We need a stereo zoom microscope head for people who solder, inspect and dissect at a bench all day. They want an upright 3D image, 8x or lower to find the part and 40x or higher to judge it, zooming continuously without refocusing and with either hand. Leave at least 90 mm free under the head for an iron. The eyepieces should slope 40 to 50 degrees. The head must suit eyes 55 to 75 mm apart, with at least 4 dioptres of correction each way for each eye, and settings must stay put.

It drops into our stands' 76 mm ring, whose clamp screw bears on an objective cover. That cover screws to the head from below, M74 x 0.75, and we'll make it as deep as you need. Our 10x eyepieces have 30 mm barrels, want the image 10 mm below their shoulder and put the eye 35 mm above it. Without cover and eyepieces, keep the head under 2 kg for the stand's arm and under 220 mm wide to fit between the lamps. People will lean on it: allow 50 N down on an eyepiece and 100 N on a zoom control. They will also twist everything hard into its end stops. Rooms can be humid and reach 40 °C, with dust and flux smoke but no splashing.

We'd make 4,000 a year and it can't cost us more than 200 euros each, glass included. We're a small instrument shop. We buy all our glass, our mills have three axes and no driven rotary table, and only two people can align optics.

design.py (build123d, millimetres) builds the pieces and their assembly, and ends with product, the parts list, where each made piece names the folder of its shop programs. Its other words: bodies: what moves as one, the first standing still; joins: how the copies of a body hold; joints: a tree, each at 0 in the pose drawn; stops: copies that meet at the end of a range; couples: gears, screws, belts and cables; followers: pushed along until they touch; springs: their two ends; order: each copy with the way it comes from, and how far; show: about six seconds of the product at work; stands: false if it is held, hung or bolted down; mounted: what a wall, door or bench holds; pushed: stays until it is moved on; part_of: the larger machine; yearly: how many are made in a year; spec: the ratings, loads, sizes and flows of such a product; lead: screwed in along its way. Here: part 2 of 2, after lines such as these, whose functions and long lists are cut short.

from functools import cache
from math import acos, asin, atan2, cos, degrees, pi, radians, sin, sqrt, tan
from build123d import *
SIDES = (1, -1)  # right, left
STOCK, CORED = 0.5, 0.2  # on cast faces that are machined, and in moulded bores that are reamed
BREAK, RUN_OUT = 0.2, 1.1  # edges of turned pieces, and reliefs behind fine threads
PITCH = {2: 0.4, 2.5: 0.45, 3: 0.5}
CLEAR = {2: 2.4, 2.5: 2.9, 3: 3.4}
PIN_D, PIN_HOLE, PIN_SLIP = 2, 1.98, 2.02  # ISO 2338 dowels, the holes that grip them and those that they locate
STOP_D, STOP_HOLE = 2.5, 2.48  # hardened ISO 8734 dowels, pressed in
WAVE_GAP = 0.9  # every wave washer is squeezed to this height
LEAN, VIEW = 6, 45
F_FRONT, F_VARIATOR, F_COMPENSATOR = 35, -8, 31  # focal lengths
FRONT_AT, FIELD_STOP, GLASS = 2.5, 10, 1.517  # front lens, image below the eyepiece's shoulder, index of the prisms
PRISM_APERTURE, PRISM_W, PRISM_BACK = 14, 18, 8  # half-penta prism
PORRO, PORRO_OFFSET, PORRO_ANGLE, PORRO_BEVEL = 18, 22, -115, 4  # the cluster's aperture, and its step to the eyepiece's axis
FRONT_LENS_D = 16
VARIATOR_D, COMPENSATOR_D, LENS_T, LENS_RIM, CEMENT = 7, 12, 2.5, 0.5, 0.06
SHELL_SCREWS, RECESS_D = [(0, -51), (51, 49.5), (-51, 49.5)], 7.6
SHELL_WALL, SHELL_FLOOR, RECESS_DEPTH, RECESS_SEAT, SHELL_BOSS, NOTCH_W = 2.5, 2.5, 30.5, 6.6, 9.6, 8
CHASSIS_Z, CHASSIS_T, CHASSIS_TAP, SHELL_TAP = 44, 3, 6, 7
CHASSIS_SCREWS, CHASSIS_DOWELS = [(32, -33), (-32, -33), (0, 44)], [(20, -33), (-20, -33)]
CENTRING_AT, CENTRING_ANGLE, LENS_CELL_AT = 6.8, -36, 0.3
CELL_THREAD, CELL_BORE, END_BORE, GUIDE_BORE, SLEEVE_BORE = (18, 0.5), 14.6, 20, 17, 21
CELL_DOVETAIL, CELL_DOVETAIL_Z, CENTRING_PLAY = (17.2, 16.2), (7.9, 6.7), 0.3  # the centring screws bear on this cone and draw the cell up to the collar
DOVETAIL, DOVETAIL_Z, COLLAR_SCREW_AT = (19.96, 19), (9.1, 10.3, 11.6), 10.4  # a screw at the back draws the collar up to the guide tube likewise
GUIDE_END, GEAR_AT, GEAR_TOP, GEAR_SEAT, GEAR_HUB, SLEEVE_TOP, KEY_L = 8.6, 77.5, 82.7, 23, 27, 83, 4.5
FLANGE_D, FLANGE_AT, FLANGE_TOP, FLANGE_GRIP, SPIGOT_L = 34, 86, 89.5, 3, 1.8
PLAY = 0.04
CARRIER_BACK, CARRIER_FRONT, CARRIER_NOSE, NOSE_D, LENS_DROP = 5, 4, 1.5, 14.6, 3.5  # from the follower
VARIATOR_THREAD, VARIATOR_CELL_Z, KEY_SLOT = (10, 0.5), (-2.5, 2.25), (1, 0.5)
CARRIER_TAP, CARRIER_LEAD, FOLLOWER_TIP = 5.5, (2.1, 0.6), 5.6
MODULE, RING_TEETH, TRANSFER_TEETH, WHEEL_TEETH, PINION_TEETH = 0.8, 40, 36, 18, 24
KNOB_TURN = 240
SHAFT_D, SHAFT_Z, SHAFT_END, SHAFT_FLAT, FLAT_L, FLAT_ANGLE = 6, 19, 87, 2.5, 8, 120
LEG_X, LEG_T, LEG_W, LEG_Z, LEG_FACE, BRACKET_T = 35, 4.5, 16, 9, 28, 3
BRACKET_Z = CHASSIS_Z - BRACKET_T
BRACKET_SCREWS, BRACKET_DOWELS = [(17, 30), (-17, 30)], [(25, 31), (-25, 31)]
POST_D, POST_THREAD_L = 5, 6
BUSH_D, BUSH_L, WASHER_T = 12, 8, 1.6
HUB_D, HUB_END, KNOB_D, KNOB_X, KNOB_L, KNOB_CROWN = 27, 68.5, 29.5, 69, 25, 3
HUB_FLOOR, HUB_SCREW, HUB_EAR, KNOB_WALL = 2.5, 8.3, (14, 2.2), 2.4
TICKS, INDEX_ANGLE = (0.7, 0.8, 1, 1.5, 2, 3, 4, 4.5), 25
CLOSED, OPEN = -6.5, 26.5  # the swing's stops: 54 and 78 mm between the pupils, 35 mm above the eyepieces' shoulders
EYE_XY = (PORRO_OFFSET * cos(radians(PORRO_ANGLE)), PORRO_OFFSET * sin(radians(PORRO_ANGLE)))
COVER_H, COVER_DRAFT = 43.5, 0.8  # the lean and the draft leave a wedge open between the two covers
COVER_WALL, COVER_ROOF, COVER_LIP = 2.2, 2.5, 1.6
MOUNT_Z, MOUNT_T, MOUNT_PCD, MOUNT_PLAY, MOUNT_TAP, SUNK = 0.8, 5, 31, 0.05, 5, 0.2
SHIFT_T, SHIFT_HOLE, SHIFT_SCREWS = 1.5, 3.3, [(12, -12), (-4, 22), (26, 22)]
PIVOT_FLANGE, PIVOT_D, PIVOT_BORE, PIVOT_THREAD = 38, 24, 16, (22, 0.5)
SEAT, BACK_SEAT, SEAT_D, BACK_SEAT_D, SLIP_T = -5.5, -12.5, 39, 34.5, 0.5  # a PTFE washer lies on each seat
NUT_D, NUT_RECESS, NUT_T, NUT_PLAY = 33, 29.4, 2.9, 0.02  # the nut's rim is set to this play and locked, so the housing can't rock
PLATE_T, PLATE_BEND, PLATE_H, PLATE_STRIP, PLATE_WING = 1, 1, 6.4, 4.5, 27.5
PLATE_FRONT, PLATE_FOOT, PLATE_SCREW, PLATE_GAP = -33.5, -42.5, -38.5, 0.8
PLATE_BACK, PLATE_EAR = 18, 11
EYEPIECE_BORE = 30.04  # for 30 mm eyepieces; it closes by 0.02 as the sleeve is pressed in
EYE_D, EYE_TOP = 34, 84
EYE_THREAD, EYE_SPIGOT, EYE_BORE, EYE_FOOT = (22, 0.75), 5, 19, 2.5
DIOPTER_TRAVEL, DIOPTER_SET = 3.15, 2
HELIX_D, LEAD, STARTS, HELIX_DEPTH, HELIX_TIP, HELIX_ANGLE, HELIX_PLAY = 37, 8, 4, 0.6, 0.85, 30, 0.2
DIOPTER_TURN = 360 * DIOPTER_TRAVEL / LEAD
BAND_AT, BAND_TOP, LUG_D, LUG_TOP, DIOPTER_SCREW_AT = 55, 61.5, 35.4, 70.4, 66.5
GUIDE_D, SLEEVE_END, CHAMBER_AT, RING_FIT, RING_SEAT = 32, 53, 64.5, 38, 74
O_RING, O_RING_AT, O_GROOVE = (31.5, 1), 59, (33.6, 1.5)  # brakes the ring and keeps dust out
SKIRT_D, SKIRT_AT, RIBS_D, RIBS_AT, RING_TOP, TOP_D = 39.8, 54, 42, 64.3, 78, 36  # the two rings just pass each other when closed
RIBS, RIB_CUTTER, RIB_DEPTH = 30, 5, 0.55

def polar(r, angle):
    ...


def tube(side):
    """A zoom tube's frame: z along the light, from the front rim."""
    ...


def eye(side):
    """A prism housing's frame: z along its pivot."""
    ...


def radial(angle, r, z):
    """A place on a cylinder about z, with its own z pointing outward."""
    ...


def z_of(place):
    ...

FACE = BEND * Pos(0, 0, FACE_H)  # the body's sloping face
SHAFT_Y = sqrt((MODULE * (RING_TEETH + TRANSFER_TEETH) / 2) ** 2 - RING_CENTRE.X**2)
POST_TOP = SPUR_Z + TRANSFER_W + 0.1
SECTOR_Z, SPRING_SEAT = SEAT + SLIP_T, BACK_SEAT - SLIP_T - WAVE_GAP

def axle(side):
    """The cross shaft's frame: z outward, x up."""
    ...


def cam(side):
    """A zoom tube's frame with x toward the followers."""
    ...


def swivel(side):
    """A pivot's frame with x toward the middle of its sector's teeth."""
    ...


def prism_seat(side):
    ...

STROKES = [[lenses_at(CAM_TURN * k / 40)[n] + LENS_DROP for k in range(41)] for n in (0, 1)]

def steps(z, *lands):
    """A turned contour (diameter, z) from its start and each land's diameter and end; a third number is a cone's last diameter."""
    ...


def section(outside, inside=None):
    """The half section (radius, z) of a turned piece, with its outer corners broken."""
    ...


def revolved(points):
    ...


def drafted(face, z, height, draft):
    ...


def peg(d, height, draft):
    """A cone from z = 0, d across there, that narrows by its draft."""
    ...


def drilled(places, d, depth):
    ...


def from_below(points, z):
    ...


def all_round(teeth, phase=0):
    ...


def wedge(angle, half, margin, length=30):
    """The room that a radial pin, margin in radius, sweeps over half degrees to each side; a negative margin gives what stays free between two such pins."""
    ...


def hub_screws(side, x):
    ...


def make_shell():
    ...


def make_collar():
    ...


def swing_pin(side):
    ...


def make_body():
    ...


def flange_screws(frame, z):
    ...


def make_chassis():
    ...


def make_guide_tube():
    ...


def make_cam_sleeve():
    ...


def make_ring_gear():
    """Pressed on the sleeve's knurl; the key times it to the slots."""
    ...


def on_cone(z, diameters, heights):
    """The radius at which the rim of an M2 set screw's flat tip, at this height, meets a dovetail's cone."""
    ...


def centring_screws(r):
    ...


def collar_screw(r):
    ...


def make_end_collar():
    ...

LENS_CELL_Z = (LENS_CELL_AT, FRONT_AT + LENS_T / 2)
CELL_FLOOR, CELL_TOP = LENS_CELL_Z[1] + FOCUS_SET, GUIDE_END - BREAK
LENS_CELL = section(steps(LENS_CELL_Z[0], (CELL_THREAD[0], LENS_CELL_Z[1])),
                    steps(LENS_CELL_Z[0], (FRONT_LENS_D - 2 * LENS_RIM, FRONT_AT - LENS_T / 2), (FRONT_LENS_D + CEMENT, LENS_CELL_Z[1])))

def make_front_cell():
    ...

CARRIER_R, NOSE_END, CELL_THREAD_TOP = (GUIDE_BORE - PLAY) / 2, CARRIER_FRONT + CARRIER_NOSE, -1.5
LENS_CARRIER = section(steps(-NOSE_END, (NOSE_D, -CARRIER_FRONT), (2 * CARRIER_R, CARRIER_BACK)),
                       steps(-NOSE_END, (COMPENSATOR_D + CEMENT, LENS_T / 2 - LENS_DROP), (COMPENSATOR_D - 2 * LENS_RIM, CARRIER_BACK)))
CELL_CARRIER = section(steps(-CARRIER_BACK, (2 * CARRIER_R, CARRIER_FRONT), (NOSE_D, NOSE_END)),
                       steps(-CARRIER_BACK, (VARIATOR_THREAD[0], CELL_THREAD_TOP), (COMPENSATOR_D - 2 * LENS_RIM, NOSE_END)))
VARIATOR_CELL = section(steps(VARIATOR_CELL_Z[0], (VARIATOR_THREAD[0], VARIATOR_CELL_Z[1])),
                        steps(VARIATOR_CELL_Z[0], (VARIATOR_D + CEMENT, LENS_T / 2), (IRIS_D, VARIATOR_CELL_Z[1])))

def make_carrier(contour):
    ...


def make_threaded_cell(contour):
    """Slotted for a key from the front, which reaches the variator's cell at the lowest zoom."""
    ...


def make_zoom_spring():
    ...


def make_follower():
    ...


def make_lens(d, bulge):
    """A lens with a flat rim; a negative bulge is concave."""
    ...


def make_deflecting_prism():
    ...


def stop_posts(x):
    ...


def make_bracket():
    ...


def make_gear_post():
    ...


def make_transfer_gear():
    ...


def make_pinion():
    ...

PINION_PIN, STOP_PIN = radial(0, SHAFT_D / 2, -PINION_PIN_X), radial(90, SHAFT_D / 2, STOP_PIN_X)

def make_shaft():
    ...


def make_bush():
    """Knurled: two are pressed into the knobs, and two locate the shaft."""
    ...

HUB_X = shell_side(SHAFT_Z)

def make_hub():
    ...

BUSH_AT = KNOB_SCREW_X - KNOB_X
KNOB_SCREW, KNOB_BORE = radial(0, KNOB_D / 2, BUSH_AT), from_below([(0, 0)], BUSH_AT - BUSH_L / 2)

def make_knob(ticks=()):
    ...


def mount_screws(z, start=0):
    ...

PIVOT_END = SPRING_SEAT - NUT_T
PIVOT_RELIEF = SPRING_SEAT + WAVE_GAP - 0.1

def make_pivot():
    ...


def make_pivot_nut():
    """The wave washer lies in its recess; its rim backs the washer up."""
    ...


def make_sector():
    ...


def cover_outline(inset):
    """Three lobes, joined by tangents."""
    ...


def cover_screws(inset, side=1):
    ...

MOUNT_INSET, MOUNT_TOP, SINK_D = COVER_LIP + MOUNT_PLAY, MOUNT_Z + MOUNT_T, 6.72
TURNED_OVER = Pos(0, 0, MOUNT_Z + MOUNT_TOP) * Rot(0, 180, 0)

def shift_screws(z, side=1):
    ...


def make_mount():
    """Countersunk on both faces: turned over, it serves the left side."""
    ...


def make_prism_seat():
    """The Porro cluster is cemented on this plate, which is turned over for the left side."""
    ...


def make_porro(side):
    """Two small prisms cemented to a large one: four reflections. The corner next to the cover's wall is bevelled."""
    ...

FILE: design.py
@cache
def cover_block(inset=0, roof=0, draft=COVER_DRAFT, edge=2):
    with BuildPart() as block:
        add(drafted(cover_outline(inset), 0, COVER_H - roof, draft))
        fillet(block.edges().group_by(Axis.Z)[-1], edge)
    return block.part

@cache
def cover_casting():
    with BuildPart() as room:
        add(cover_block(COVER_WALL, COVER_ROOF, 1.6, 1.2))
        with Locations((*EYE_XY, COVER_H - EYE_SPIGOT)):
            add(peg(EYE_THREAD[0] + 5, EYE_SPIGOT, -5), mode=Mode.SUBTRACT)
            add(peg(EYE_THREAD[0] - EYE_THREAD[1] - STOCK, EYE_SPIGOT, 4.5))
    with BuildPart() as cover:
        add(cover_block())
        add(room.part, mode=Mode.SUBTRACT)
    return cover.part


def make_cover(side):
    with BuildPart() as cover:
        add(cover_casting())
        extrude(cover_outline(COVER_LIP), MOUNT_TOP, dir=(0, 0, 1), mode=Mode.SUBTRACT)
        drilled([Pos(*EYE_XY, COVER_H)], EYE_THREAD[0], EYE_SPIGOT)
        drilled(cover_screws(0), CLEAR[2], 3)
    return cover.part if side > 0 else mirror(cover.part, Plane.YZ)


WING = Pos(PLATE_STRIP, 0, PLATE_H + PLATE_T / 2) * Rot(0, LEAN, 0)  # the right wing's middle plane, from its bend
WING_PIVOT = (WING.inverse() * FACE.inverse() * eye(1)).position.X


def bent(*points):
    """The section of the centre plate's sheet along this middle line."""
    with BuildSketch(mode=Mode.PRIVATE) as strip:
        with BuildLine() as middle:
            FilletPolyline(*points, radius=PLATE_BEND + PLATE_T / 2)
        add(Face(middle.wire().offset_2d(PLATE_T / 2, side=Side.LEFT)))
        add(Face(middle.wire().offset_2d(PLATE_T / 2, side=Side.RIGHT)))
    return strip.face()


def make_centre_plate():
    h, front, edge = PLATE_H + PLATE_T / 2, PLATE_FRONT + PLATE_T / 2, PLATE_FRONT + PLATE_T + PLATE_BEND + 1
    tip = (WING * Pos(PLATE_WING, 0)).position
    with BuildPart() as plate:
        extrude(Plane.XZ.offset(-edge) * bent((0, h), (PLATE_STRIP, h), (tip.X, tip.Z)), PLATE_BACK - edge, dir=(0, 1, 0))
        extrude(WING * (Plane.YZ.offset(PLATE_GAP) * bent((edge, 0), (front, 0), (front, -2 * h))), PLATE_WING - PLATE_GAP, dir=WING.x_axis.direction)
        extrude(Plane.YZ * bent((edge, h), (front, h), (front, PLATE_T / 2), (PLATE_FOOT, PLATE_T / 2)), PLATE_STRIP - PLATE_GAP, dir=(1, 0, 0))
        split(bisect_by=Plane.XY)
        extrude(WING * wing_clearance(), PLATE_T, both=True, mode=Mode.SUBTRACT)
        mirror(about=Plane.YZ)
        drilled([Pos(0, PLATE_SCREW, PLATE_T)], CLEAR[2.5], PLATE_T)
    return plate.part


def wing_clearance():
    with BuildSketch(mode=Mode.PRIVATE) as room:
        with Locations((WING_PIVOT, 0)):
            Circle(PIVOT_FLANGE / 2 + 0.7)
        with Locations((PLATE_EAR, 0)):
            Rectangle(PLATE_WING, PLATE_BACK + 1, align=Align.MIN)
    return room.sketch


# Eyepiece tubes

HELIX_ROOT, NUT_BORE = HELIX_D - 2 * HELIX_DEPTH, HELIX_D - 2 * HELIX_DEPTH + HELIX_PLAY
EYE_TUBE = section(steps(COVER_H - EYE_SPIGOT, (EYE_THREAD[0], COVER_H - 1.5), (EYE_THREAD[0] - 1.1, COVER_H), (EYE_D - 2 * EYE_FOOT, COVER_H + EYE_FOOT, EYE_D),
                         (EYE_D, BAND_AT), (HELIX_D, BAND_TOP), (LUG_D, LUG_TOP)),
                   steps(COVER_H - EYE_SPIGOT, (EYE_BORE, COVER_H + 4), (GUIDE_D, O_RING_AT - O_GROOVE[1] / 2), (O_GROOVE[0], O_RING_AT + O_GROOVE[1] / 2), (GUIDE_D, LUG_TOP)))
DIOPTER_SLEEVE = section(steps(SLEEVE_END, (GUIDE_D - 0.06, RING_SEAT), (RING_FIT + 0.09, RING_TOP), (TOP_D, EYE_TOP - 0.6), (TOP_D, EYE_TOP, TOP_D - 1.2)),
                         steps(SLEEVE_END, (EYEPIECE_BORE, EYE_TOP)))
DIOPTER_RING = section(steps(SKIRT_AT, (SKIRT_D, RIBS_AT), (RIBS_D, RING_TOP - 1.5), (RIBS_D, RING_TOP, SKIRT_D)),
                       steps(SKIRT_AT, (NUT_BORE, CHAMBER_AT), (HELIX_D + 2 * HELIX_PLAY, RING_SEAT), (RING_FIT, RING_TOP)))
RIB_CENTRE = RIBS_D / 2 - RIB_DEPTH + RIB_CUTTER / 2
DIOPTER_SCREW = radial(180, RIBS_D / 2, DIOPTER_SCREW_AT)
LUG = wedge(0, 180 - DIOPTER_TURN, -1.5)
TUBE_HELIX = BAND_AT - 0.75  # where a groove begins, on the x axis
RING_HELIX = TUBE_HELIX - LEAD / STARTS / 2


def cut_helix(root, outward, z, turns):
    """Cuts the trapezoidal grooves of all starts."""
    reach = HELIX_DEPTH + HELIX_PLAY
    corners = [(root / 2 + outward * h, 0, z + way * (HELIX_TIP / 2 + h * tan(radians(HELIX_ANGLE / 2)))) for h, way in ((0, -1), (reach, -1), (reach, 1), (0, 1))]
    groove = Solid.sweep(Face(Wire.make_polygon(corners)), Edge.make_helix(LEAD, LEAD, root / 2, (0, 0, z)), is_frenet=True)
    for angle in all_round(STARTS):
        for turn in range(turns):
            add(Pos(0, 0, turn * LEAD) * groove.rotate(Axis.Z, angle), mode=Mode.SUBTRACT)


def make_eye_tube():
    """Above its helix only a lug is left, which the ring's screw meets sideways at each end of its turn; the screw stays clear of the sleeve."""
    with BuildPart() as eye_tube:
        add(revolved(EYE_TUBE))
        cut_helix(HELIX_ROOT, 1, TUBE_HELIX, 1)
        with BuildSketch(Plane.XY.offset(BAND_TOP)):
            Circle(HELIX_D)
            add(LUG, mode=Mode.SUBTRACT)
        extrude(amount=LUG_TOP - BAND_TOP, mode=Mode.SUBTRACT)
    return eye_tube.part


def make_diopter_sleeve():
    return revolved(DIOPTER_SLEEVE)


def make_diopter_ring():
    with BuildPart() as ring:
        add(revolved(DIOPTER_RING))
        cut_helix(HELIX_D + HELIX_PLAY, -1, RING_HELIX, 2)
        with Locations((0, 0, RING_TOP)), PolarLocations(RIB_CENTRE, RIBS, 180 / RIBS):
            Hole(RIB_CUTTER / 2)
        drilled([DIOPTER_SCREW], 3, 4)
    return ring.part


# Standard parts

def make_pan_screw(d, length):
    head, high = {2: (4, 1.6), 2.5: (5, 2.1), 3: (5.6, 2.4)}[d]
    with BuildPart() as screw:
        add(revolved([(0, -length), (d / 2, -length), (d / 2, 0), (head / 2, 0), (head / 2, 0.45 * high), (0.3 * head, high), (0, high)]))
        with Locations(*[Pos(0, 0, high) * Rot(0, 0, angle) for angle in (0, 90)]):
            Box(head / 2, d / 5, high, mode=Mode.SUBTRACT)
    return screw.part


def make_flat_screw(d, length):
    return revolved([(0, -length), (d / 2, -length), (d / 2, (d - SINK_D) / 2), (SINK_D / 2, 0), (0, 0)])


def make_set_screw(d, length):
    with BuildPart() as screw:
        add(revolved([(0, -length), (0.38 * d, -length), (d / 2, 0.12 * d - length), (d / 2, 0), (0, 0)]))
        with BuildSketch():
            RegularPolygon(d / 4, 6, major_radius=False)
        extrude(amount=-1.2, mode=Mode.SUBTRACT)
    return screw.part


def make_dowel(d, length):
    return revolved(section(steps(0, (d, length))))


def make_washer(bore, d, thickness):
    return revolved([(bore / 2, 0), (d / 2, 0), (d / 2, thickness), (bore / 2, thickness)])


def make_wave_washer(bore, d, thickness, waves, squeeze):
    rise = (WAVE_GAP + squeeze - thickness) / 2
    rims = [Edge.make_spline([Vector(*polar(across / 2, a), rise * (1 + cos(radians(waves * a)))) for a in all_round(36)], periodic=True) for across in (bore, d)]
    return Solid.extrude(Pos(0, 0, -squeeze / 2) * Face.make_surface_from_curves(*rims), (0, 0, thickness))


def make_o_ring(bore, cord):
    return Torus((bore + cord) / 2, cord / 2)


# Bore, diameter, thickness, waves and squeeze
PIVOT_SPRING = (24.4, 29, 0.4, 3, 0.5)  # 27 N
SLEEVE_SPRING = (23.4, 26.8, 0.2, 3, 0.5)  # 3 N
FRICTION_WASHER = (6.4, 12, 0.2, 2, 0.4)  # 16 N
SLIP_WASHER = (PIVOT_D + 0.2, NUT_D, SLIP_T)

FRONT_CELLS = [tube(side) * Rot(0, 0, -90 + side * CENTRING_ANGLE) for side in SIDES]
VARIATORS, COMPENSATORS = ([cam(side) * Pos(0, 0, stroke[0]) for side in SIDES] for stroke in STROKES)
KNOBS = [axle(1) * Rot(0, 0, FLAT_ANGLE) * Pos(0, 0, KNOB_X), axle(-1) * Rot(0, 0, 90 - FLAT_ANGLE) * Pos(0, 0, KNOB_X)]

SHAFT_AT = axle(1) * Rot(0, 0, FLAT_ANGLE)
THRUSTS = [axle(side) * Rot(0, 0, 180) * Pos(0, 0, LEG_X + gap + BUSH_L / 2) for side, gap in zip(SIDES, (WAVE_GAP, WASHER_T))]
GEAR_AXIS = Pos(0, SHAFT_Y, SHAFT_Z)
MOUNTS = [eye(1), eye(-1) * TURNED_OVER]
SHIFTS = [eye(1) * Pos(0, 0, MOUNT_TOP), eye(-1) * Pos(0, 0, MOUNT_TOP + SHIFT_T) * Rot(0, 180, 0)]
EYEPIECES = [eye(side) * Pos(side * EYE_XY[0], EYE_XY[1]) * Rot(0, 0, -90) for side in SIDES]
RINGS = [p * Pos(0, 0, side * DIOPTER_SET) * Rot(0, 0, side * 360 * DIOPTER_SET / LEAD) for p, side in zip(EYEPIECES, SIDES)]
LIFT = 48.2

if __name__ == "__main__":
    guide_tube, cam_sleeve, ring_gear, end_collar = make_guide_tube(), make_cam_sleeve(), make_ring_gear(), make_end_collar()
    front_cell, follower, prism = make_front_cell(), make_follower(), make_deflecting_prism()
    lens_cell, variator_cell = make_threaded_cell(LENS_CELL), make_threaded_cell(VARIATOR_CELL)
    cell_carrier, lens_carrier, zoom_spring = make_carrier(CELL_CARRIER), make_carrier(LENS_CARRIER), make_zoom_spring()
    front_lens, variator, compensator = make_lens(FRONT_LENS_D, 0.9), make_lens(VARIATOR_D, -0.7), make_lens(COMPENSATOR_D, 0.6)
    bush, hub, pivot, sector, mount, seat = make_bush(), make_hub(), make_pivot(), make_sector(), make_mount(), make_prism_seat()
    pivot_spring, sleeve_spring, slip_washer = make_wave_washer(*PIVOT_SPRING), make_wave_washer(*SLEEVE_SPRING), make_washer(*SLIP_WASHER)
    pivot_nut, eye_tube, o_ring = make_pivot_nut(), make_eye_tube(), make_o_ring(*O_RING)
    diopter_sleeve, diopter_ring = make_diopter_sleeve(), make_diopter_ring()
    m2x6, m25x5, m25x6, m25x8, m3x8, m3x10 = (make_pan_screw(*size) for size in ((2, 6), (2.5, 5), (2.5, 6), (2.5, 8), (3, 8), (3, 10)))
    grub2x2, grub2x3, grub3x3, grub3x4, grub3x10 = (make_set_screw(*size) for size in ((2, 2), (2, 3), (3, 3), (3, 4), (3, 10)))
    pin6, pin8, pin10, stop_pin, stop_post = (make_dowel(*size) for size in ((PIN_D, 6), (PIN_D, 8), (PIN_D, 10), (STOP_D, 14), (STOP_D, 8)))
    flat3x10 = make_flat_screw(3, 10)
    assembly = Compound(children=[
        Pos() * make_body(),  # Body-1
        Pos() * make_shell(),  # Lower shell-1
        Pos() * make_collar(),  # Threaded collar-1
        *[p * m3x10 for p in from_below(SHELL_SCREWS, RECESS_DEPTH)],  # Shell screw
        Pos() * make_chassis(),  # Chassis-1
        *[p * m3x8 for p in from_below(CHASSIS_SCREWS, CHASSIS_Z)],  # Chassis screw
        *[Pos(x, y, CHASSIS_Z) * pin8 for x, y in CHASSIS_DOWELS],  # Chassis dowel
        *[prism_seat(side) * prism for side in SIDES],  # Deflecting prism
        *[cam(side) * guide_tube for side in SIDES],  # Guide tube
        *[p * m2x6 for side in SIDES for p in flange_screws(cam(side), FLANGE_TOP + FLANGE_GRIP)],  # Flange screw
        *[cam(side) * cam_sleeve for side in SIDES],  # Cam sleeve
        *[cam(side) * ring_gear for side in SIDES],  # Ring gear
        *[cam(side) * Pos(0, 0, GEAR_TOP) * sleeve_spring for side in SIDES],  # Sleeve spring
        *[p * cell_carrier for p in VARIATORS],  # Cell carrier
        *[p * Pos(0, 0, -LENS_DROP) * variator_cell for p in VARIATORS],  # Variator cell
        *[p * Pos(0, 0, -LENS_DROP) * variator for p in VARIATORS],  # Variator lens
        *[p * Pos(0, 0, CARRIER_FRONT) * zoom_spring for p in VARIATORS],  # Zoom spring
        *[p * lens_carrier for p in COMPENSATORS],  # Lens carrier
        *[p * Pos(0, 0, -LENS_DROP) * compensator for p in COMPENSATORS],  # Compensator lens
        *[p * radial(0, 0, 0) * follower for p in VARIATORS + COMPENSATORS],  # Follower
        *[p * end_collar for p in FRONT_CELLS],  # End collar
        *[p * collar_screw(on_cone(COLLAR_SCREW_AT, DOVETAIL, DOVETAIL_Z) + 2) * grub2x2 for p in FRONT_CELLS],  # Collar screw
        *[p * front_cell for p in FRONT_CELLS],  # Front cell
        *[p * lens_cell for p in FRONT_CELLS],  # Lens cell
        *[p * Pos(0, 0, FRONT_AT) * front_lens for p in FRONT_CELLS],  # Front lens
        *[p * q * grub2x3 for p in FRONT_CELLS for q in centring_screws(on_cone(CENTRING_AT, CELL_DOVETAIL, CELL_DOVETAIL_Z) + 3)],  # Centring screw
        Pos() * make_bracket(),  # Drive bracket-1
        *[p * m3x8 for p in from_below(BRACKET_SCREWS, BRACKET_Z)],  # Bracket screw
        *[Pos(x, y, BRACKET_Z) * pin6 for x, y in BRACKET_DOWELS],  # Bracket dowel
        GEAR_AXIS * make_gear_post(),  # Gear post-1
        GEAR_AXIS * make_transfer_gear(),  # Transfer gear-1
        SHAFT_AT * make_shaft(),  # Cross shaft-1
        axle(-1) * Rot(0, 0, -FLAT_ANGLE) * make_pinion(),  # Bevel pinion-1
        SHAFT_AT * PINION_PIN * Pos(0, 0, -8) * pin10,  # Pinion pin-1
        SHAFT_AT * STOP_PIN * Pos(0, 0, -SHAFT_D) * stop_pin,  # Stop pin-1
        *[p * stop_post for p in stop_posts(LEG_X - 8.2)],  # Stop post
        axle(1) * Pos(0, 0, LEG_X) * make_wave_washer(*FRICTION_WASHER),  # Friction washer-1
        axle(-1) * Pos(0, 0, LEG_X) * make_washer(*FRICTION_WASHER[:2], WASHER_T),  # Thrust washer-1
        *[p * bush for p in THRUSTS + [k * Pos(0, 0, BUSH_AT) for k in KNOBS]],  # Shaft sleeve
        *[p * radial(0, (SHAFT_D - PLAY) / 2 + 3, 0) * grub3x3 for p in THRUSTS],  # Sleeve screw
        *[axle(side) * hub for side in SIDES],  # Knob hub
        *[p * m25x8 for side in SIDES for p in hub_screws(side, HUB_X + HUB_FLOOR)],  # Hub screw
        KNOBS[0] * make_knob(TICKS),  # Scale knob-1
        KNOBS[1] * make_knob(),  # Plain knob-1
        *[k * radial(0, SHAFT_FLAT + 10, BUSH_AT) * grub3x10 for k in KNOBS],  # Knob screw
        *[swing_pin(side) * Pos(0, 0, -5.4) * pin8 for side in SIDES],  # Swing pin
        *[swivel(side) * pivot for side in SIDES],  # Pivot
        *[swivel(side) * Pos(0, 0, SECTOR_Z) * sector for side in SIDES],  # Sector
        *[eye(side) * Pos(0, 0, z) * slip_washer for z in (SEAT, BACK_SEAT - SLIP_T) for side in SIDES],  # Pivot washer
        *[eye(side) * Pos(0, 0, SPRING_SEAT) * pivot_spring for side in SIDES],  # Pivot spring
        *[eye(side) * pivot_nut for side in SIDES],  # Pivot nut
        *[p * mount for p in MOUNTS],  # Prism mount
        *[swivel(side) * p * flat3x10 for side in SIDES for p in mount_screws(MOUNT_TOP - SUNK)],  # Mount screw
        *[p * seat for p in SHIFTS],  # Prism seat
        *[eye(side) * p * m25x6 for side in SIDES for p in shift_screws(MOUNT_TOP + SHIFT_T, side)],  # Seat screw
        eye(1) * make_porro(1),  # Right Porro cluster-1
        eye(-1) * make_porro(-1),  # Left Porro cluster-1
        FACE * make_centre_plate(),  # Centre plate-1
        FACE * Pos(0, PLATE_SCREW, PLATE_T) * m25x5,  # Plate screw-1
        eye(1) * make_cover(1),  # Right prism cover-1
        eye(-1) * make_cover(-1),  # Left prism cover-1
        *[eye(side) * p * m2x6 for side in SIDES for p in cover_screws(0, side)],  # Cover screw
        *[p * eye_tube for p in EYEPIECES],  # Eyepiece tube
        *[p * Pos(0, 0, O_RING_AT) * o_ring for p in EYEPIECES],  # Diopter O-ring
        *[p * diopter_ring for p in RINGS],  # Diopter ring
        *[p * diopter_sleeve for p in RINGS],  # Diopter sleeve
        *[p * DIOPTER_SCREW * Pos(0, 0, -RIB_DEPTH) * grub3x4 for p in RINGS],  # Diopter screw
    ])
    assembly.position = (0, 0, LIFT)


def made(folder, material, finish, *threads):
    return {"folder": folder, "material": material, "finish": finish, "threads": list(threads)}


def thread(male, size, start, end):
    return {"male": male, "d": size[0], "pitch": size[1], "from": list(start), "to": list(end)}


def axial(male, size, z0, z1, x=0, y=0):
    return thread(male, size, (x, y, z0), (x, y, z1))


def glass(name):
    return {"bought": name, "material": "glass", "finish": "clear"}


def wave_washer(bore, d, thickness, waves, squeeze):
    return {"bought": f"wave washer {bore} x {d} x {thickness}, {waves} waves, {WAVE_GAP + squeeze:.1f} high", "material": "spring steel",
            "finish": "blackened steel", "flexible": True}


def point(place):
    return list(place.position + (0, 0, LIFT))


def copies(name, *numbers):
    return [f"{name}-{n}" for n in numbers]


def three(name, n):
    return copies(name, 3 * n - 2, 3 * n - 1, 3 * n)


def joint(name, kind, on, moves, place, travel=None, **more):
    return {"name": name, "type": kind, "on": on, "moves": moves, "at": point(place), "axis": list(z_of(place)),
            **({"range": travel} if travel else {}), **more}


def put(names, place, travel):
    """These copies come in along the place's z; a negative travel brings them from the other side."""
    return {"put": [names] if isinstance(names, str) else names, "from": list(z_of(place) * (travel / abs(travel))), "travel": abs(travel)}


def group(name, first, *rest):
    return {"group": name, "steps": [{"put": [first]}, *rest]}


def zoom_tube(n, side):
    frame = tube(side)
    return group(f"zoom tube {n}", f"Guide tube-{n}", put(f"@compensator {n}", frame, -65), put(f"Zoom spring-{n}", frame, -60), put(f"@variator {n}", frame, -50),
                 put(f"Sleeve spring-{n}", frame, -80), put(f"@sleeve {n}", frame, -80), put(copies("Follower", n, n + 2), cam(side) * radial(0, 0, 0), 10),
                 put(f"End collar-{n}", frame, -10), put(f"Collar screw-{n}", FRONT_CELLS[n - 1] * collar_screw(0), 4), put(f"@front cell {n}", frame, -10),
                 *[put(f"Centring screw-{3 * n - 2 + k}", FRONT_CELLS[n - 1] * p, 4) for k, p in enumerate(centring_screws(0))])


BRASS, ALU, CAST, STEEL, BLACK = "brass C360", "aluminium 6061-T6", "aluminium A380", "free-cutting steel 11SMnPb30", "#1d1e21"
UP, HANDS = Pos(), ((1, 1, "right"), (2, -1, "left"))
FOLLOWER_HOLE = thread(False, (2, PITCH[2]), (CARRIER_R - CARRIER_LEAD[1], 0, 0), (COMPENSATOR_D / 2 - LENS_RIM, 0, 0))
SLOT_PLAY = 0.1  # of a follower along the tube, on the steepest part of its slot
SWINGS = {side: sorted((side * CLOSED, side * OPEN)) for side in SIDES}
DIOPTERS = {side: [way * DIOPTER_TURN - side * 360 * DIOPTER_SET / LEAD for way in (-1, 1)] for side in SIDES}

product = {
    "name": "Stereo zoom microscope head",
    "yearly": 4000,
    "pieces": {
        "Body": made("body", CAST, f"{BLACK} paint"),
        "Lower shell": made("shell", CAST, f"{BLACK} paint"),
        "Threaded collar": made("collar", ALU, "aluminium"),
        "Chassis": made("chassis", CAST, "black paint"),
        "Guide tube": made("guide_tube", BRASS, "brass") | {"inside": "blackened brass"},
        "Cam sleeve": made("cam_sleeve", BRASS, "brass"),
        "Ring gear": made("ring_gear", "acetal (POM)", "black plastic"),
        "Lens carrier": made("carrier", BRASS, "blackened brass", FOLLOWER_HOLE),
        "Cell carrier": made("cell_carrier", BRASS, "blackened brass", FOLLOWER_HOLE, axial(False, VARIATOR_THREAD, -CARRIER_BACK, CELL_THREAD_TOP)),
        "Variator cell": made("variator_cell", BRASS, "blackened brass", axial(True, VARIATOR_THREAD, *VARIATOR_CELL_Z)),
        "Zoom spring": made("zoom_spring", "spring steel", "blackened steel"),
        "Follower": made("follower", "cold-heading steel C10C", "steel", axial(True, (2, PITCH[2]), FOLLOWER_TIP, CARRIER_R)),
        "End collar": made("end_collar", "phosphor bronze", "bronze"),
        "Front cell": made("front_cell", ALU, "black anodised", axial(False, CELL_THREAD, 0, CELL_FLOOR - RUN_OUT)),
        "Lens cell": made("lens_cell", BRASS, "blackened brass", axial(True, CELL_THREAD, *LENS_CELL_Z)),
        "Drive bracket": made("bracket", CAST, "black paint", axial(False, (3, PITCH[3]), SHAFT_Z + POST_TOP, CHASSIS_Z, 0, SHAFT_Y)),
        "Gear post": made("gear_post", STEEL, "blackened steel", axial(True, (3, PITCH[3]), POST_TOP + RUN_OUT, POST_TOP + POST_THREAD_L)),
        "Transfer gear": made("transfer_gear", "PA6", "dark grey plastic"),
        "Bevel pinion": made("pinion", "acetal (POM)", "dark grey plastic"),
        "Cross shaft": made("shaft", STEEL, "blackened steel"),
        "Shaft sleeve": made("bush", BRASS, "brass"),
        "Knob hub": made("hub", "ABS", f"{BLACK} plastic"),
        "Scale knob": made("scale_knob", "ABS", f"{BLACK} plastic"),
        "Plain knob": made("plain_knob", "ABS", f"{BLACK} plastic"),
        "Pivot": made("pivot", BRASS, "blackened brass", axial(True, PIVOT_THREAD, PIVOT_END, PIVOT_RELIEF - RUN_OUT)),
        "Sector": made("sector", "steel DC01", "blackened steel"),
        "Pivot nut": made("pivot_nut", BRASS, "brass", axial(False, PIVOT_THREAD, PIVOT_END, SPRING_SEAT)),
        "Prism mount": made("mount", ALU, "black anodised"),
        "Prism seat": made("prism_seat", "steel DC01", "blackened steel"),
        "Centre plate": made("centre_plate", "steel DC01", f"{BLACK} paint"),
        "Right prism cover": made("cover_right", CAST, f"{BLACK} paint", axial(False, EYE_THREAD, COVER_H - EYE_SPIGOT, COVER_H, *EYE_XY)),
        "Left prism cover": made("cover_left", CAST, f"{BLACK} paint", axial(False, EYE_THREAD, COVER_H - EYE_SPIGOT, COVER_H, -EYE_XY[0], EYE_XY[1])),
        "Eyepiece tube": made("eye_tube", ALU, "black anodised", axial(True, EYE_THREAD, COVER_H - EYE_SPIGOT, COVER_H - 1.5)),
        "Diopter ring": made("diopter_ring", ALU, "black anodised"),
        "Diopter sleeve": made("diopter_sleeve", BRASS, "blackened brass"),
        "Front lens": glass(f"cemented lens {FRONT_LENS_D} mm, f {F_FRONT}"),
        "Variator lens": glass(f"cemented lens {VARIATOR_D} mm, f {F_VARIATOR}"),
        "Compensator lens": glass(f"cemented lens {COMPENSATOR_D} mm, f {F_COMPENSATOR}"),
        "Deflecting prism": glass(f"half-penta prism {PRISM_APERTURE} mm, back silvered"),
        "Right Porro cluster": glass(f"Porro II prism {PORRO} mm, offset {PORRO_OFFSET}, right hand"),
        "Left Porro cluster": glass(f"Porro II prism {PORRO} mm, offset {PORRO_OFFSET}, left hand"),
        "Pivot spring": wave_washer(*PIVOT_SPRING),
        "Sleeve spring": wave_washer(*SLEEVE_SPRING),
        "Friction washer": wave_washer(*FRICTION_WASHER),
        "Pivot washer": {"bought": "PTFE washer {} x {} x {}".format(*SLIP_WASHER), "material": "PTFE", "finish": "white plastic"},
        "Diopter O-ring": {"bought": "ORING {}x{}".format(*O_RING), "material": "rubber NBR"},
        "Thrust washer": {"bought": "NYLON M6"},
        "Shell screw": {"bought": "ISO7045 M3x10"},
        "Chassis screw": {"bought": "ISO7045 M3x8"},
        "Bracket screw": {"bought": "ISO7045 M3x8"},
        "Hub screw": {"bought": "ISO7045 M2.5x8"},
        "Plate screw": {"bought": "ISO7045 M2.5x5"},
        "Seat screw": {"bought": "ISO7045 M2.5x6", "finish": "blackened steel"},
        "Flange screw": {"bought": "ISO7045 M2x6"},
        "Cover screw": {"bought": "ISO7045 M2x6"},
        "Mount screw": {"bought": "ISO10642 M3x10"},
        "Centring screw": {"bought": "ISO4026 M2x3", "finish": "blackened steel"},
        "Collar screw": {"bought": "ISO4026 M2x2", "finish": "blackened steel"},
        "Sleeve screw": {"bought": "ISO4026 M3x3"},

        "Knob screw": {"bought": "ISO4026 M3x10", "finish": "blackened steel"},
        "Diopter screw": {"bought": "ISO4026 M3x4", "finish": "blackened steel"},
        "Swing pin": {"bought": "ISO2338 2x8"},
        "Chassis dowel": {"bought": "ISO2338 2x8"},
        "Bracket dowel": {"bought": "ISO2338 2x6"},
        "Pinion pin": {"bought": "ISO2338 2x10"},
        "Stop post": {"bought": "hardened dowel pin ISO 8734 2.5x8", "material": "bearing steel 100Cr6", "finish": "steel"},
        "Stop pin": {"bought": "hardened dowel pin ISO 8734 2.5x14", "material": "bearing steel 100Cr6", "finish": "steel"},
    },
    "bodies": {
        "frame": ["Body-1"],
        "knobs": ["Cross shaft-1", "Bevel pinion-1", "Pinion pin-1", "Stop pin-1", "Scale knob-1", "Plain knob-1", "Friction washer-1", "Thrust washer-1",
                  *copies("Shaft sleeve", 1, 2, 3, 4), *copies("Sleeve screw", 1, 2), *copies("Knob screw", 1, 2)],
        "transfer gear": ["Transfer gear-1"],
        **{f"{hand} {name}": members for n, side, hand in HANDS for name, members in {
            "sleeve": [f"Cam sleeve-{n}", f"Ring gear-{n}", f"Sleeve spring-{n}"],
            "variator": [f"{name}-{n}" for name in ("Cell carrier", "Follower", "Variator cell", "Variator lens", "Zoom spring")],
            "compensator": [f"Lens carrier-{n}", f"Follower-{n + 2}", f"Compensator lens-{n}"],
            "housing": [*(f"{name}-{n}" for name in ("Pivot", "Sector", "Pivot nut", "Pivot spring", "Prism mount", "Prism seat", "Eyepiece tube", "Diopter O-ring")),
                        f"{hand.title()} prism cover-1", f"{hand.title()} Porro cluster-1",
                        *three("Mount screw", n), *three("Seat screw", n), *copies("Cover screw", 2 * n - 1, 2 * n)],
            "ring": [f"Diopter ring-{n}", f"Diopter sleeve-{n}", f"Diopter screw-{n}"]}.items()},
    },
    "joins": [["Threaded collar-1", "Lower shell-1", "press"], ["Pinion pin-1", "Cross shaft-1", "press"], ["Stop pin-1", "Cross shaft-1", "press"],
              ["Shaft sleeve-3", "Scale knob-1", "press"], ["Shaft sleeve-4", "Plain knob-1", "press"], ["Gear post-1", "Drive bracket-1", "glue"],
              *[join for n, side, hand in HANDS for join in (
                  [f"Stop post-{n}", "Drive bracket-1", "press"], [f"Swing pin-{n}", "Body-1", "press"],
                  [f"Ring gear-{n}", f"Cam sleeve-{n}", "press"], [f"Diopter sleeve-{n}", f"Diopter ring-{n}", "press"],
                  [f"Chassis dowel-{n}", "Body-1", "press"], [f"Bracket dowel-{n}", "Chassis-1", "press"],
                  [f"Front lens-{n}", f"Lens cell-{n}", "glue"], [f"Variator lens-{n}", f"Variator cell-{n}", "glue"],
                  [f"Compensator lens-{n}", f"Lens carrier-{n}", "glue"], [f"Deflecting prism-{n}", "Chassis-1", "glue"],
                  [f"{hand.title()} Porro cluster-1", f"Prism seat-{n}", "glue"],
                  [f"Lens cell-{n}", f"Front cell-{n}", "glue"], [f"Variator cell-{n}", f"Cell carrier-{n}", "glue"], [f"Pivot nut-{n}", f"Pivot-{n}", "glue"],
                  [f"Eyepiece tube-{n}", f"{hand.title()} prism cover-1", "glue"], [f"Diopter screw-{n}", f"Diopter ring-{n}", "glue"],
                  [f"Follower-{n}", f"Cell carrier-{n}", "glue"], [f"Follower-{n + 2}", f"Lens carrier-{n}", "glue"])]],
    "joints": [joint("zoom", "hinge", "frame", "knobs", axle(-1), [0, KNOB_TURN], holds_by=["Friction washer-1", "Drive bracket-1"]),
               joint("transfer", "hinge", "frame", "transfer gear", GEAR_AXIS),
               *[j for n, side, hand in HANDS for j in (
                   joint(f"{hand} cam", "hinge", "frame", f"{hand} sleeve", tube(side)),
                   *[joint(f"{hand} {lens}", "slide", "frame", f"{hand} {lens}", tube(side), [min(stroke) - stroke[0] - SLOT_PLAY, max(stroke) - stroke[0] + SLOT_PLAY])
                     for lens, stroke in zip(("variator", "compensator"), STROKES)],
                   joint(f"{hand} swing", "hinge", "frame", f"{hand} housing", eye(side), SWINGS[side], holds_by=[f"Pivot spring-{n}", f"Pivot washer-{n + 2}"]),
                   joint(f"{hand} diopter", "screw", f"{hand} housing", f"{hand} ring", EYEPIECES[n - 1], DIOPTERS[side], pitch=LEAD,
                         holds_by=[f"Diopter O-ring-{n}", f"Diopter sleeve-{n}"]))]],
    "stops": [{"joint": "zoom", "at": 0, "between": ["Stop pin-1", "Stop post-1"]}, {"joint": "zoom", "at": KNOB_TURN, "between": ["Stop pin-1", "Stop post-2"]},
              *[{"joint": f"{hand} swing", "at": at, "between": [f"Sector-{n}", f"Swing pin-{n}"]} for n, side, hand in HANDS for at in SWINGS[side]],
              *[{"joint": f"{hand} diopter", "at": at, "between": [f"Diopter screw-{n}", f"Eyepiece tube-{n}"]} for n, side, hand in HANDS for at in DIOPTERS[side]]],
    "couples": [{"follows": "transfer", "drive": "zoom", "ratio": -PINION_TEETH / WHEEL_TEETH, "between": ["Transfer gear-1", "Bevel pinion-1"]},
                *[{"follows": f"{hand} cam", "drive": "transfer", "ratio": -TRANSFER_TEETH / RING_TEETH, "between": [f"Ring gear-{n}", "Transfer gear-1"]}
                  for n, side, hand in HANDS],
                {"follows": "left swing", "drive": "right swing", "ratio": -1, "between": ["Sector-2", "Sector-1"]}],
    "followers": [{"joint": f"{hand} {lens}", "between": [f"Follower-{n + k}", f"Cam sleeve-{n}"], "pushed": True}
                  for n, side, hand in HANDS for k, lens in ((0, "variator"), (2, "compensator"))],
    "springs": [{"copy": f"Zoom spring-{n}", "from": [f"{hand} variator", point(VARIATORS[n - 1] * Pos(0, 0, CARRIER_FRONT))],
                 "to": [f"{hand} compensator", point(COMPENSATORS[n - 1] * Pos(0, 0, -CARRIER_FRONT))]} for n, side, hand in HANDS],
    "order": [
        *[step for n, side, hand in HANDS for step in (
            group(f"variator cell {n}", f"Variator cell-{n}", put(f"Variator lens-{n}", tube(side), -10)),
            group(f"variator {n}", f"Cell carrier-{n}", put(f"@variator cell {n}", tube(side), -10)),
            group(f"compensator {n}", f"Lens carrier-{n}", put(f"Compensator lens-{n}", tube(side), -10)),
            group(f"lens cell {n}", f"Lens cell-{n}", put(f"Front lens-{n}", tube(side), 10)),
            group(f"front cell {n}", f"Front cell-{n}", put(f"@lens cell {n}", tube(side), -10)),
            group(f"sleeve {n}", f"Cam sleeve-{n}", put(f"Ring gear-{n}", tube(side), 10)),
            zoom_tube(n, side),
            group(f"{hand} prism", f"Prism seat-{n}", put(f"{hand.title()} Porro cluster-1", eye(side), 10)),
            group(f"{hand} ring", f"Diopter ring-{n}", put(f"Diopter sleeve-{n}", eye(side), 30)),
            group(f"{hand} eyepiece tube", f"Eyepiece tube-{n}", put(f"Diopter O-ring-{n}", eye(side), 15),
                  put(f"@{hand} ring", eye(side), 22) | {"lead": LEAD, "at": point(EYEPIECES[n - 1])}, put(f"Diopter screw-{n}", RINGS[n - 1] * DIOPTER_SCREW, 8)),
            group(f"{hand} knob", ("Scale knob-1", "Plain knob-1")[n - 1], put(f"Shaft sleeve-{n + 2}", axle(side), -20)))],
        group("drive", "Drive bracket-1", put(copies("Stop post", 1, 2), axle(1), 12), put("Transfer gear-1", UP, -25), put("Gear post-1", UP, -30),
              put("Bevel pinion-1", UP, -25), put("Cross shaft-1", axle(1), 130), put("Pinion pin-1", SHAFT_AT * PINION_PIN, 12),
              put("Stop pin-1", SHAFT_AT * STOP_PIN, 10), put("Thrust washer-1", axle(-1), 60), put("Friction washer-1", axle(1), 60),
              put("Shaft sleeve-1", axle(1), 60), put("Shaft sleeve-2", axle(-1), 60), put(copies("Sleeve screw", 1, 2), UP, -6)),
        group("zoom unit", "Chassis-1", put(copies("Bracket dowel", 1, 2), UP, -8),
              *[step for n, side, hand in HANDS for step in (
                  {"put": [f"@zoom tube {n}"], "path": [list(z_of(tube(side)) * -2.5), [side * 20, 0, -20]]},
                  put(three("Flange screw", n), tube(side), 35), put(f"Deflecting prism-{n}", UP, 10))],
              {"put": ["@drive"], "path": [[0, 0, -5], [0, 40, 0]]}, put(copies("Bracket screw", 1, 2), UP, -12)),
        group("shell", "Lower shell-1", put("Threaded collar-1", UP, -10)),
        {"put": ["Body-1"]}, put(copies("Chassis dowel", 1, 2), UP, -8),
        *[put(f"Swing pin-{n}", eye(side), 8) for n, side, hand in HANDS],
        *[step for n, side, hand in HANDS for step in (
            put(f"Pivot washer-{n}", eye(side), 10), put(f"Sector-{n}", eye(side), 10), put(f"Pivot-{n}", eye(side), 20),
            put(f"Pivot washer-{n + 2}", eye(side), -10), put(f"Pivot spring-{n}", eye(side), -10), put(f"Pivot nut-{n}", eye(side), -10))],
        put("Centre plate-1", FACE, 10), put("Plate screw-1", FACE, 10),
        put("@zoom unit", UP, -50), put(copies("Chassis screw", 1, 2, 3), UP, -12),
        *[step for n, side, hand in HANDS for step in (
            put(f"Prism mount-{n}", eye(side), 10), put(three("Mount screw", n), eye(side), 12),
            put(f"@{hand} prism", eye(side), 10), put(three("Seat screw", n), eye(side), 25))],
        put("@shell", UP, -90), put(copies("Shell screw", 1, 2, 3), UP, -40),
        *[step for n, side, hand in HANDS for step in (
            put(f"Knob hub-{n}", axle(side), 40), put(copies("Hub screw", 2 * n - 1, 2 * n), axle(side), 20),
            put(f"@{hand} knob", axle(side), 25), put(f"Knob screw-{n}", KNOBS[n - 1] * KNOB_SCREW, 14),
            put(f"{hand.title()} prism cover-1", eye(side), 30),
            *[put(f"Cover screw-{2 * n - 1 + k}", eye(side) * p, 8) for k, p in enumerate(cover_screws(0, side))],
            put(f"@{hand} eyepiece tube", eye(side), 10))]],
    "show": [{"move": {"right swing": OPEN}, "seconds": 1}, {"move": {"right diopter": -180, "left diopter": 180}, "seconds": 1},
             {"move": {"zoom": KNOB_TURN}, "seconds": 2}, {"move": {"zoom": 0}, "seconds": 1.5},
             {"move": {"right swing": 0, "right diopter": 0, "left diopter": 0}, "seconds": 1}],
    "spec": {"grams": 1800, "mates": [["Threaded collar-1", "M74x0.75"]],
             "work": [{"drive": "zoom", "by": "finger", "out": "right variator", "travel": round(max(STROKES[0]) - min(STROKES[0])), "newtons": 0.5}],
             # A hand's full 1.5 N m ends at the stop pin on the knobs' own shaft; the gears behind it carry only the drag of the cams
             "loads": [{"joint": "zoom", "newtons": round(1500 / (KNOB_D / 2))}, {"joint": "zoom", "newton_metres": 0.15},
                       {"joint": "right swing", "newton_metres": 3}, {"joint": "right diopter", "newton_metres": 2},
                       {"on": "Scale knob-1", "newtons": 100, "way": [0, 0, -1]}, {"on": "Diopter sleeve-1", "newtons": 50, "way": [0, 0, -1]}]},
    # The collar centres in the stand's ring, whose screw clamps the objective cover that is screwed to it
    "stands": False, "mounted": ["Threaded collar-1"], "part_of": "stereo microscope",
}
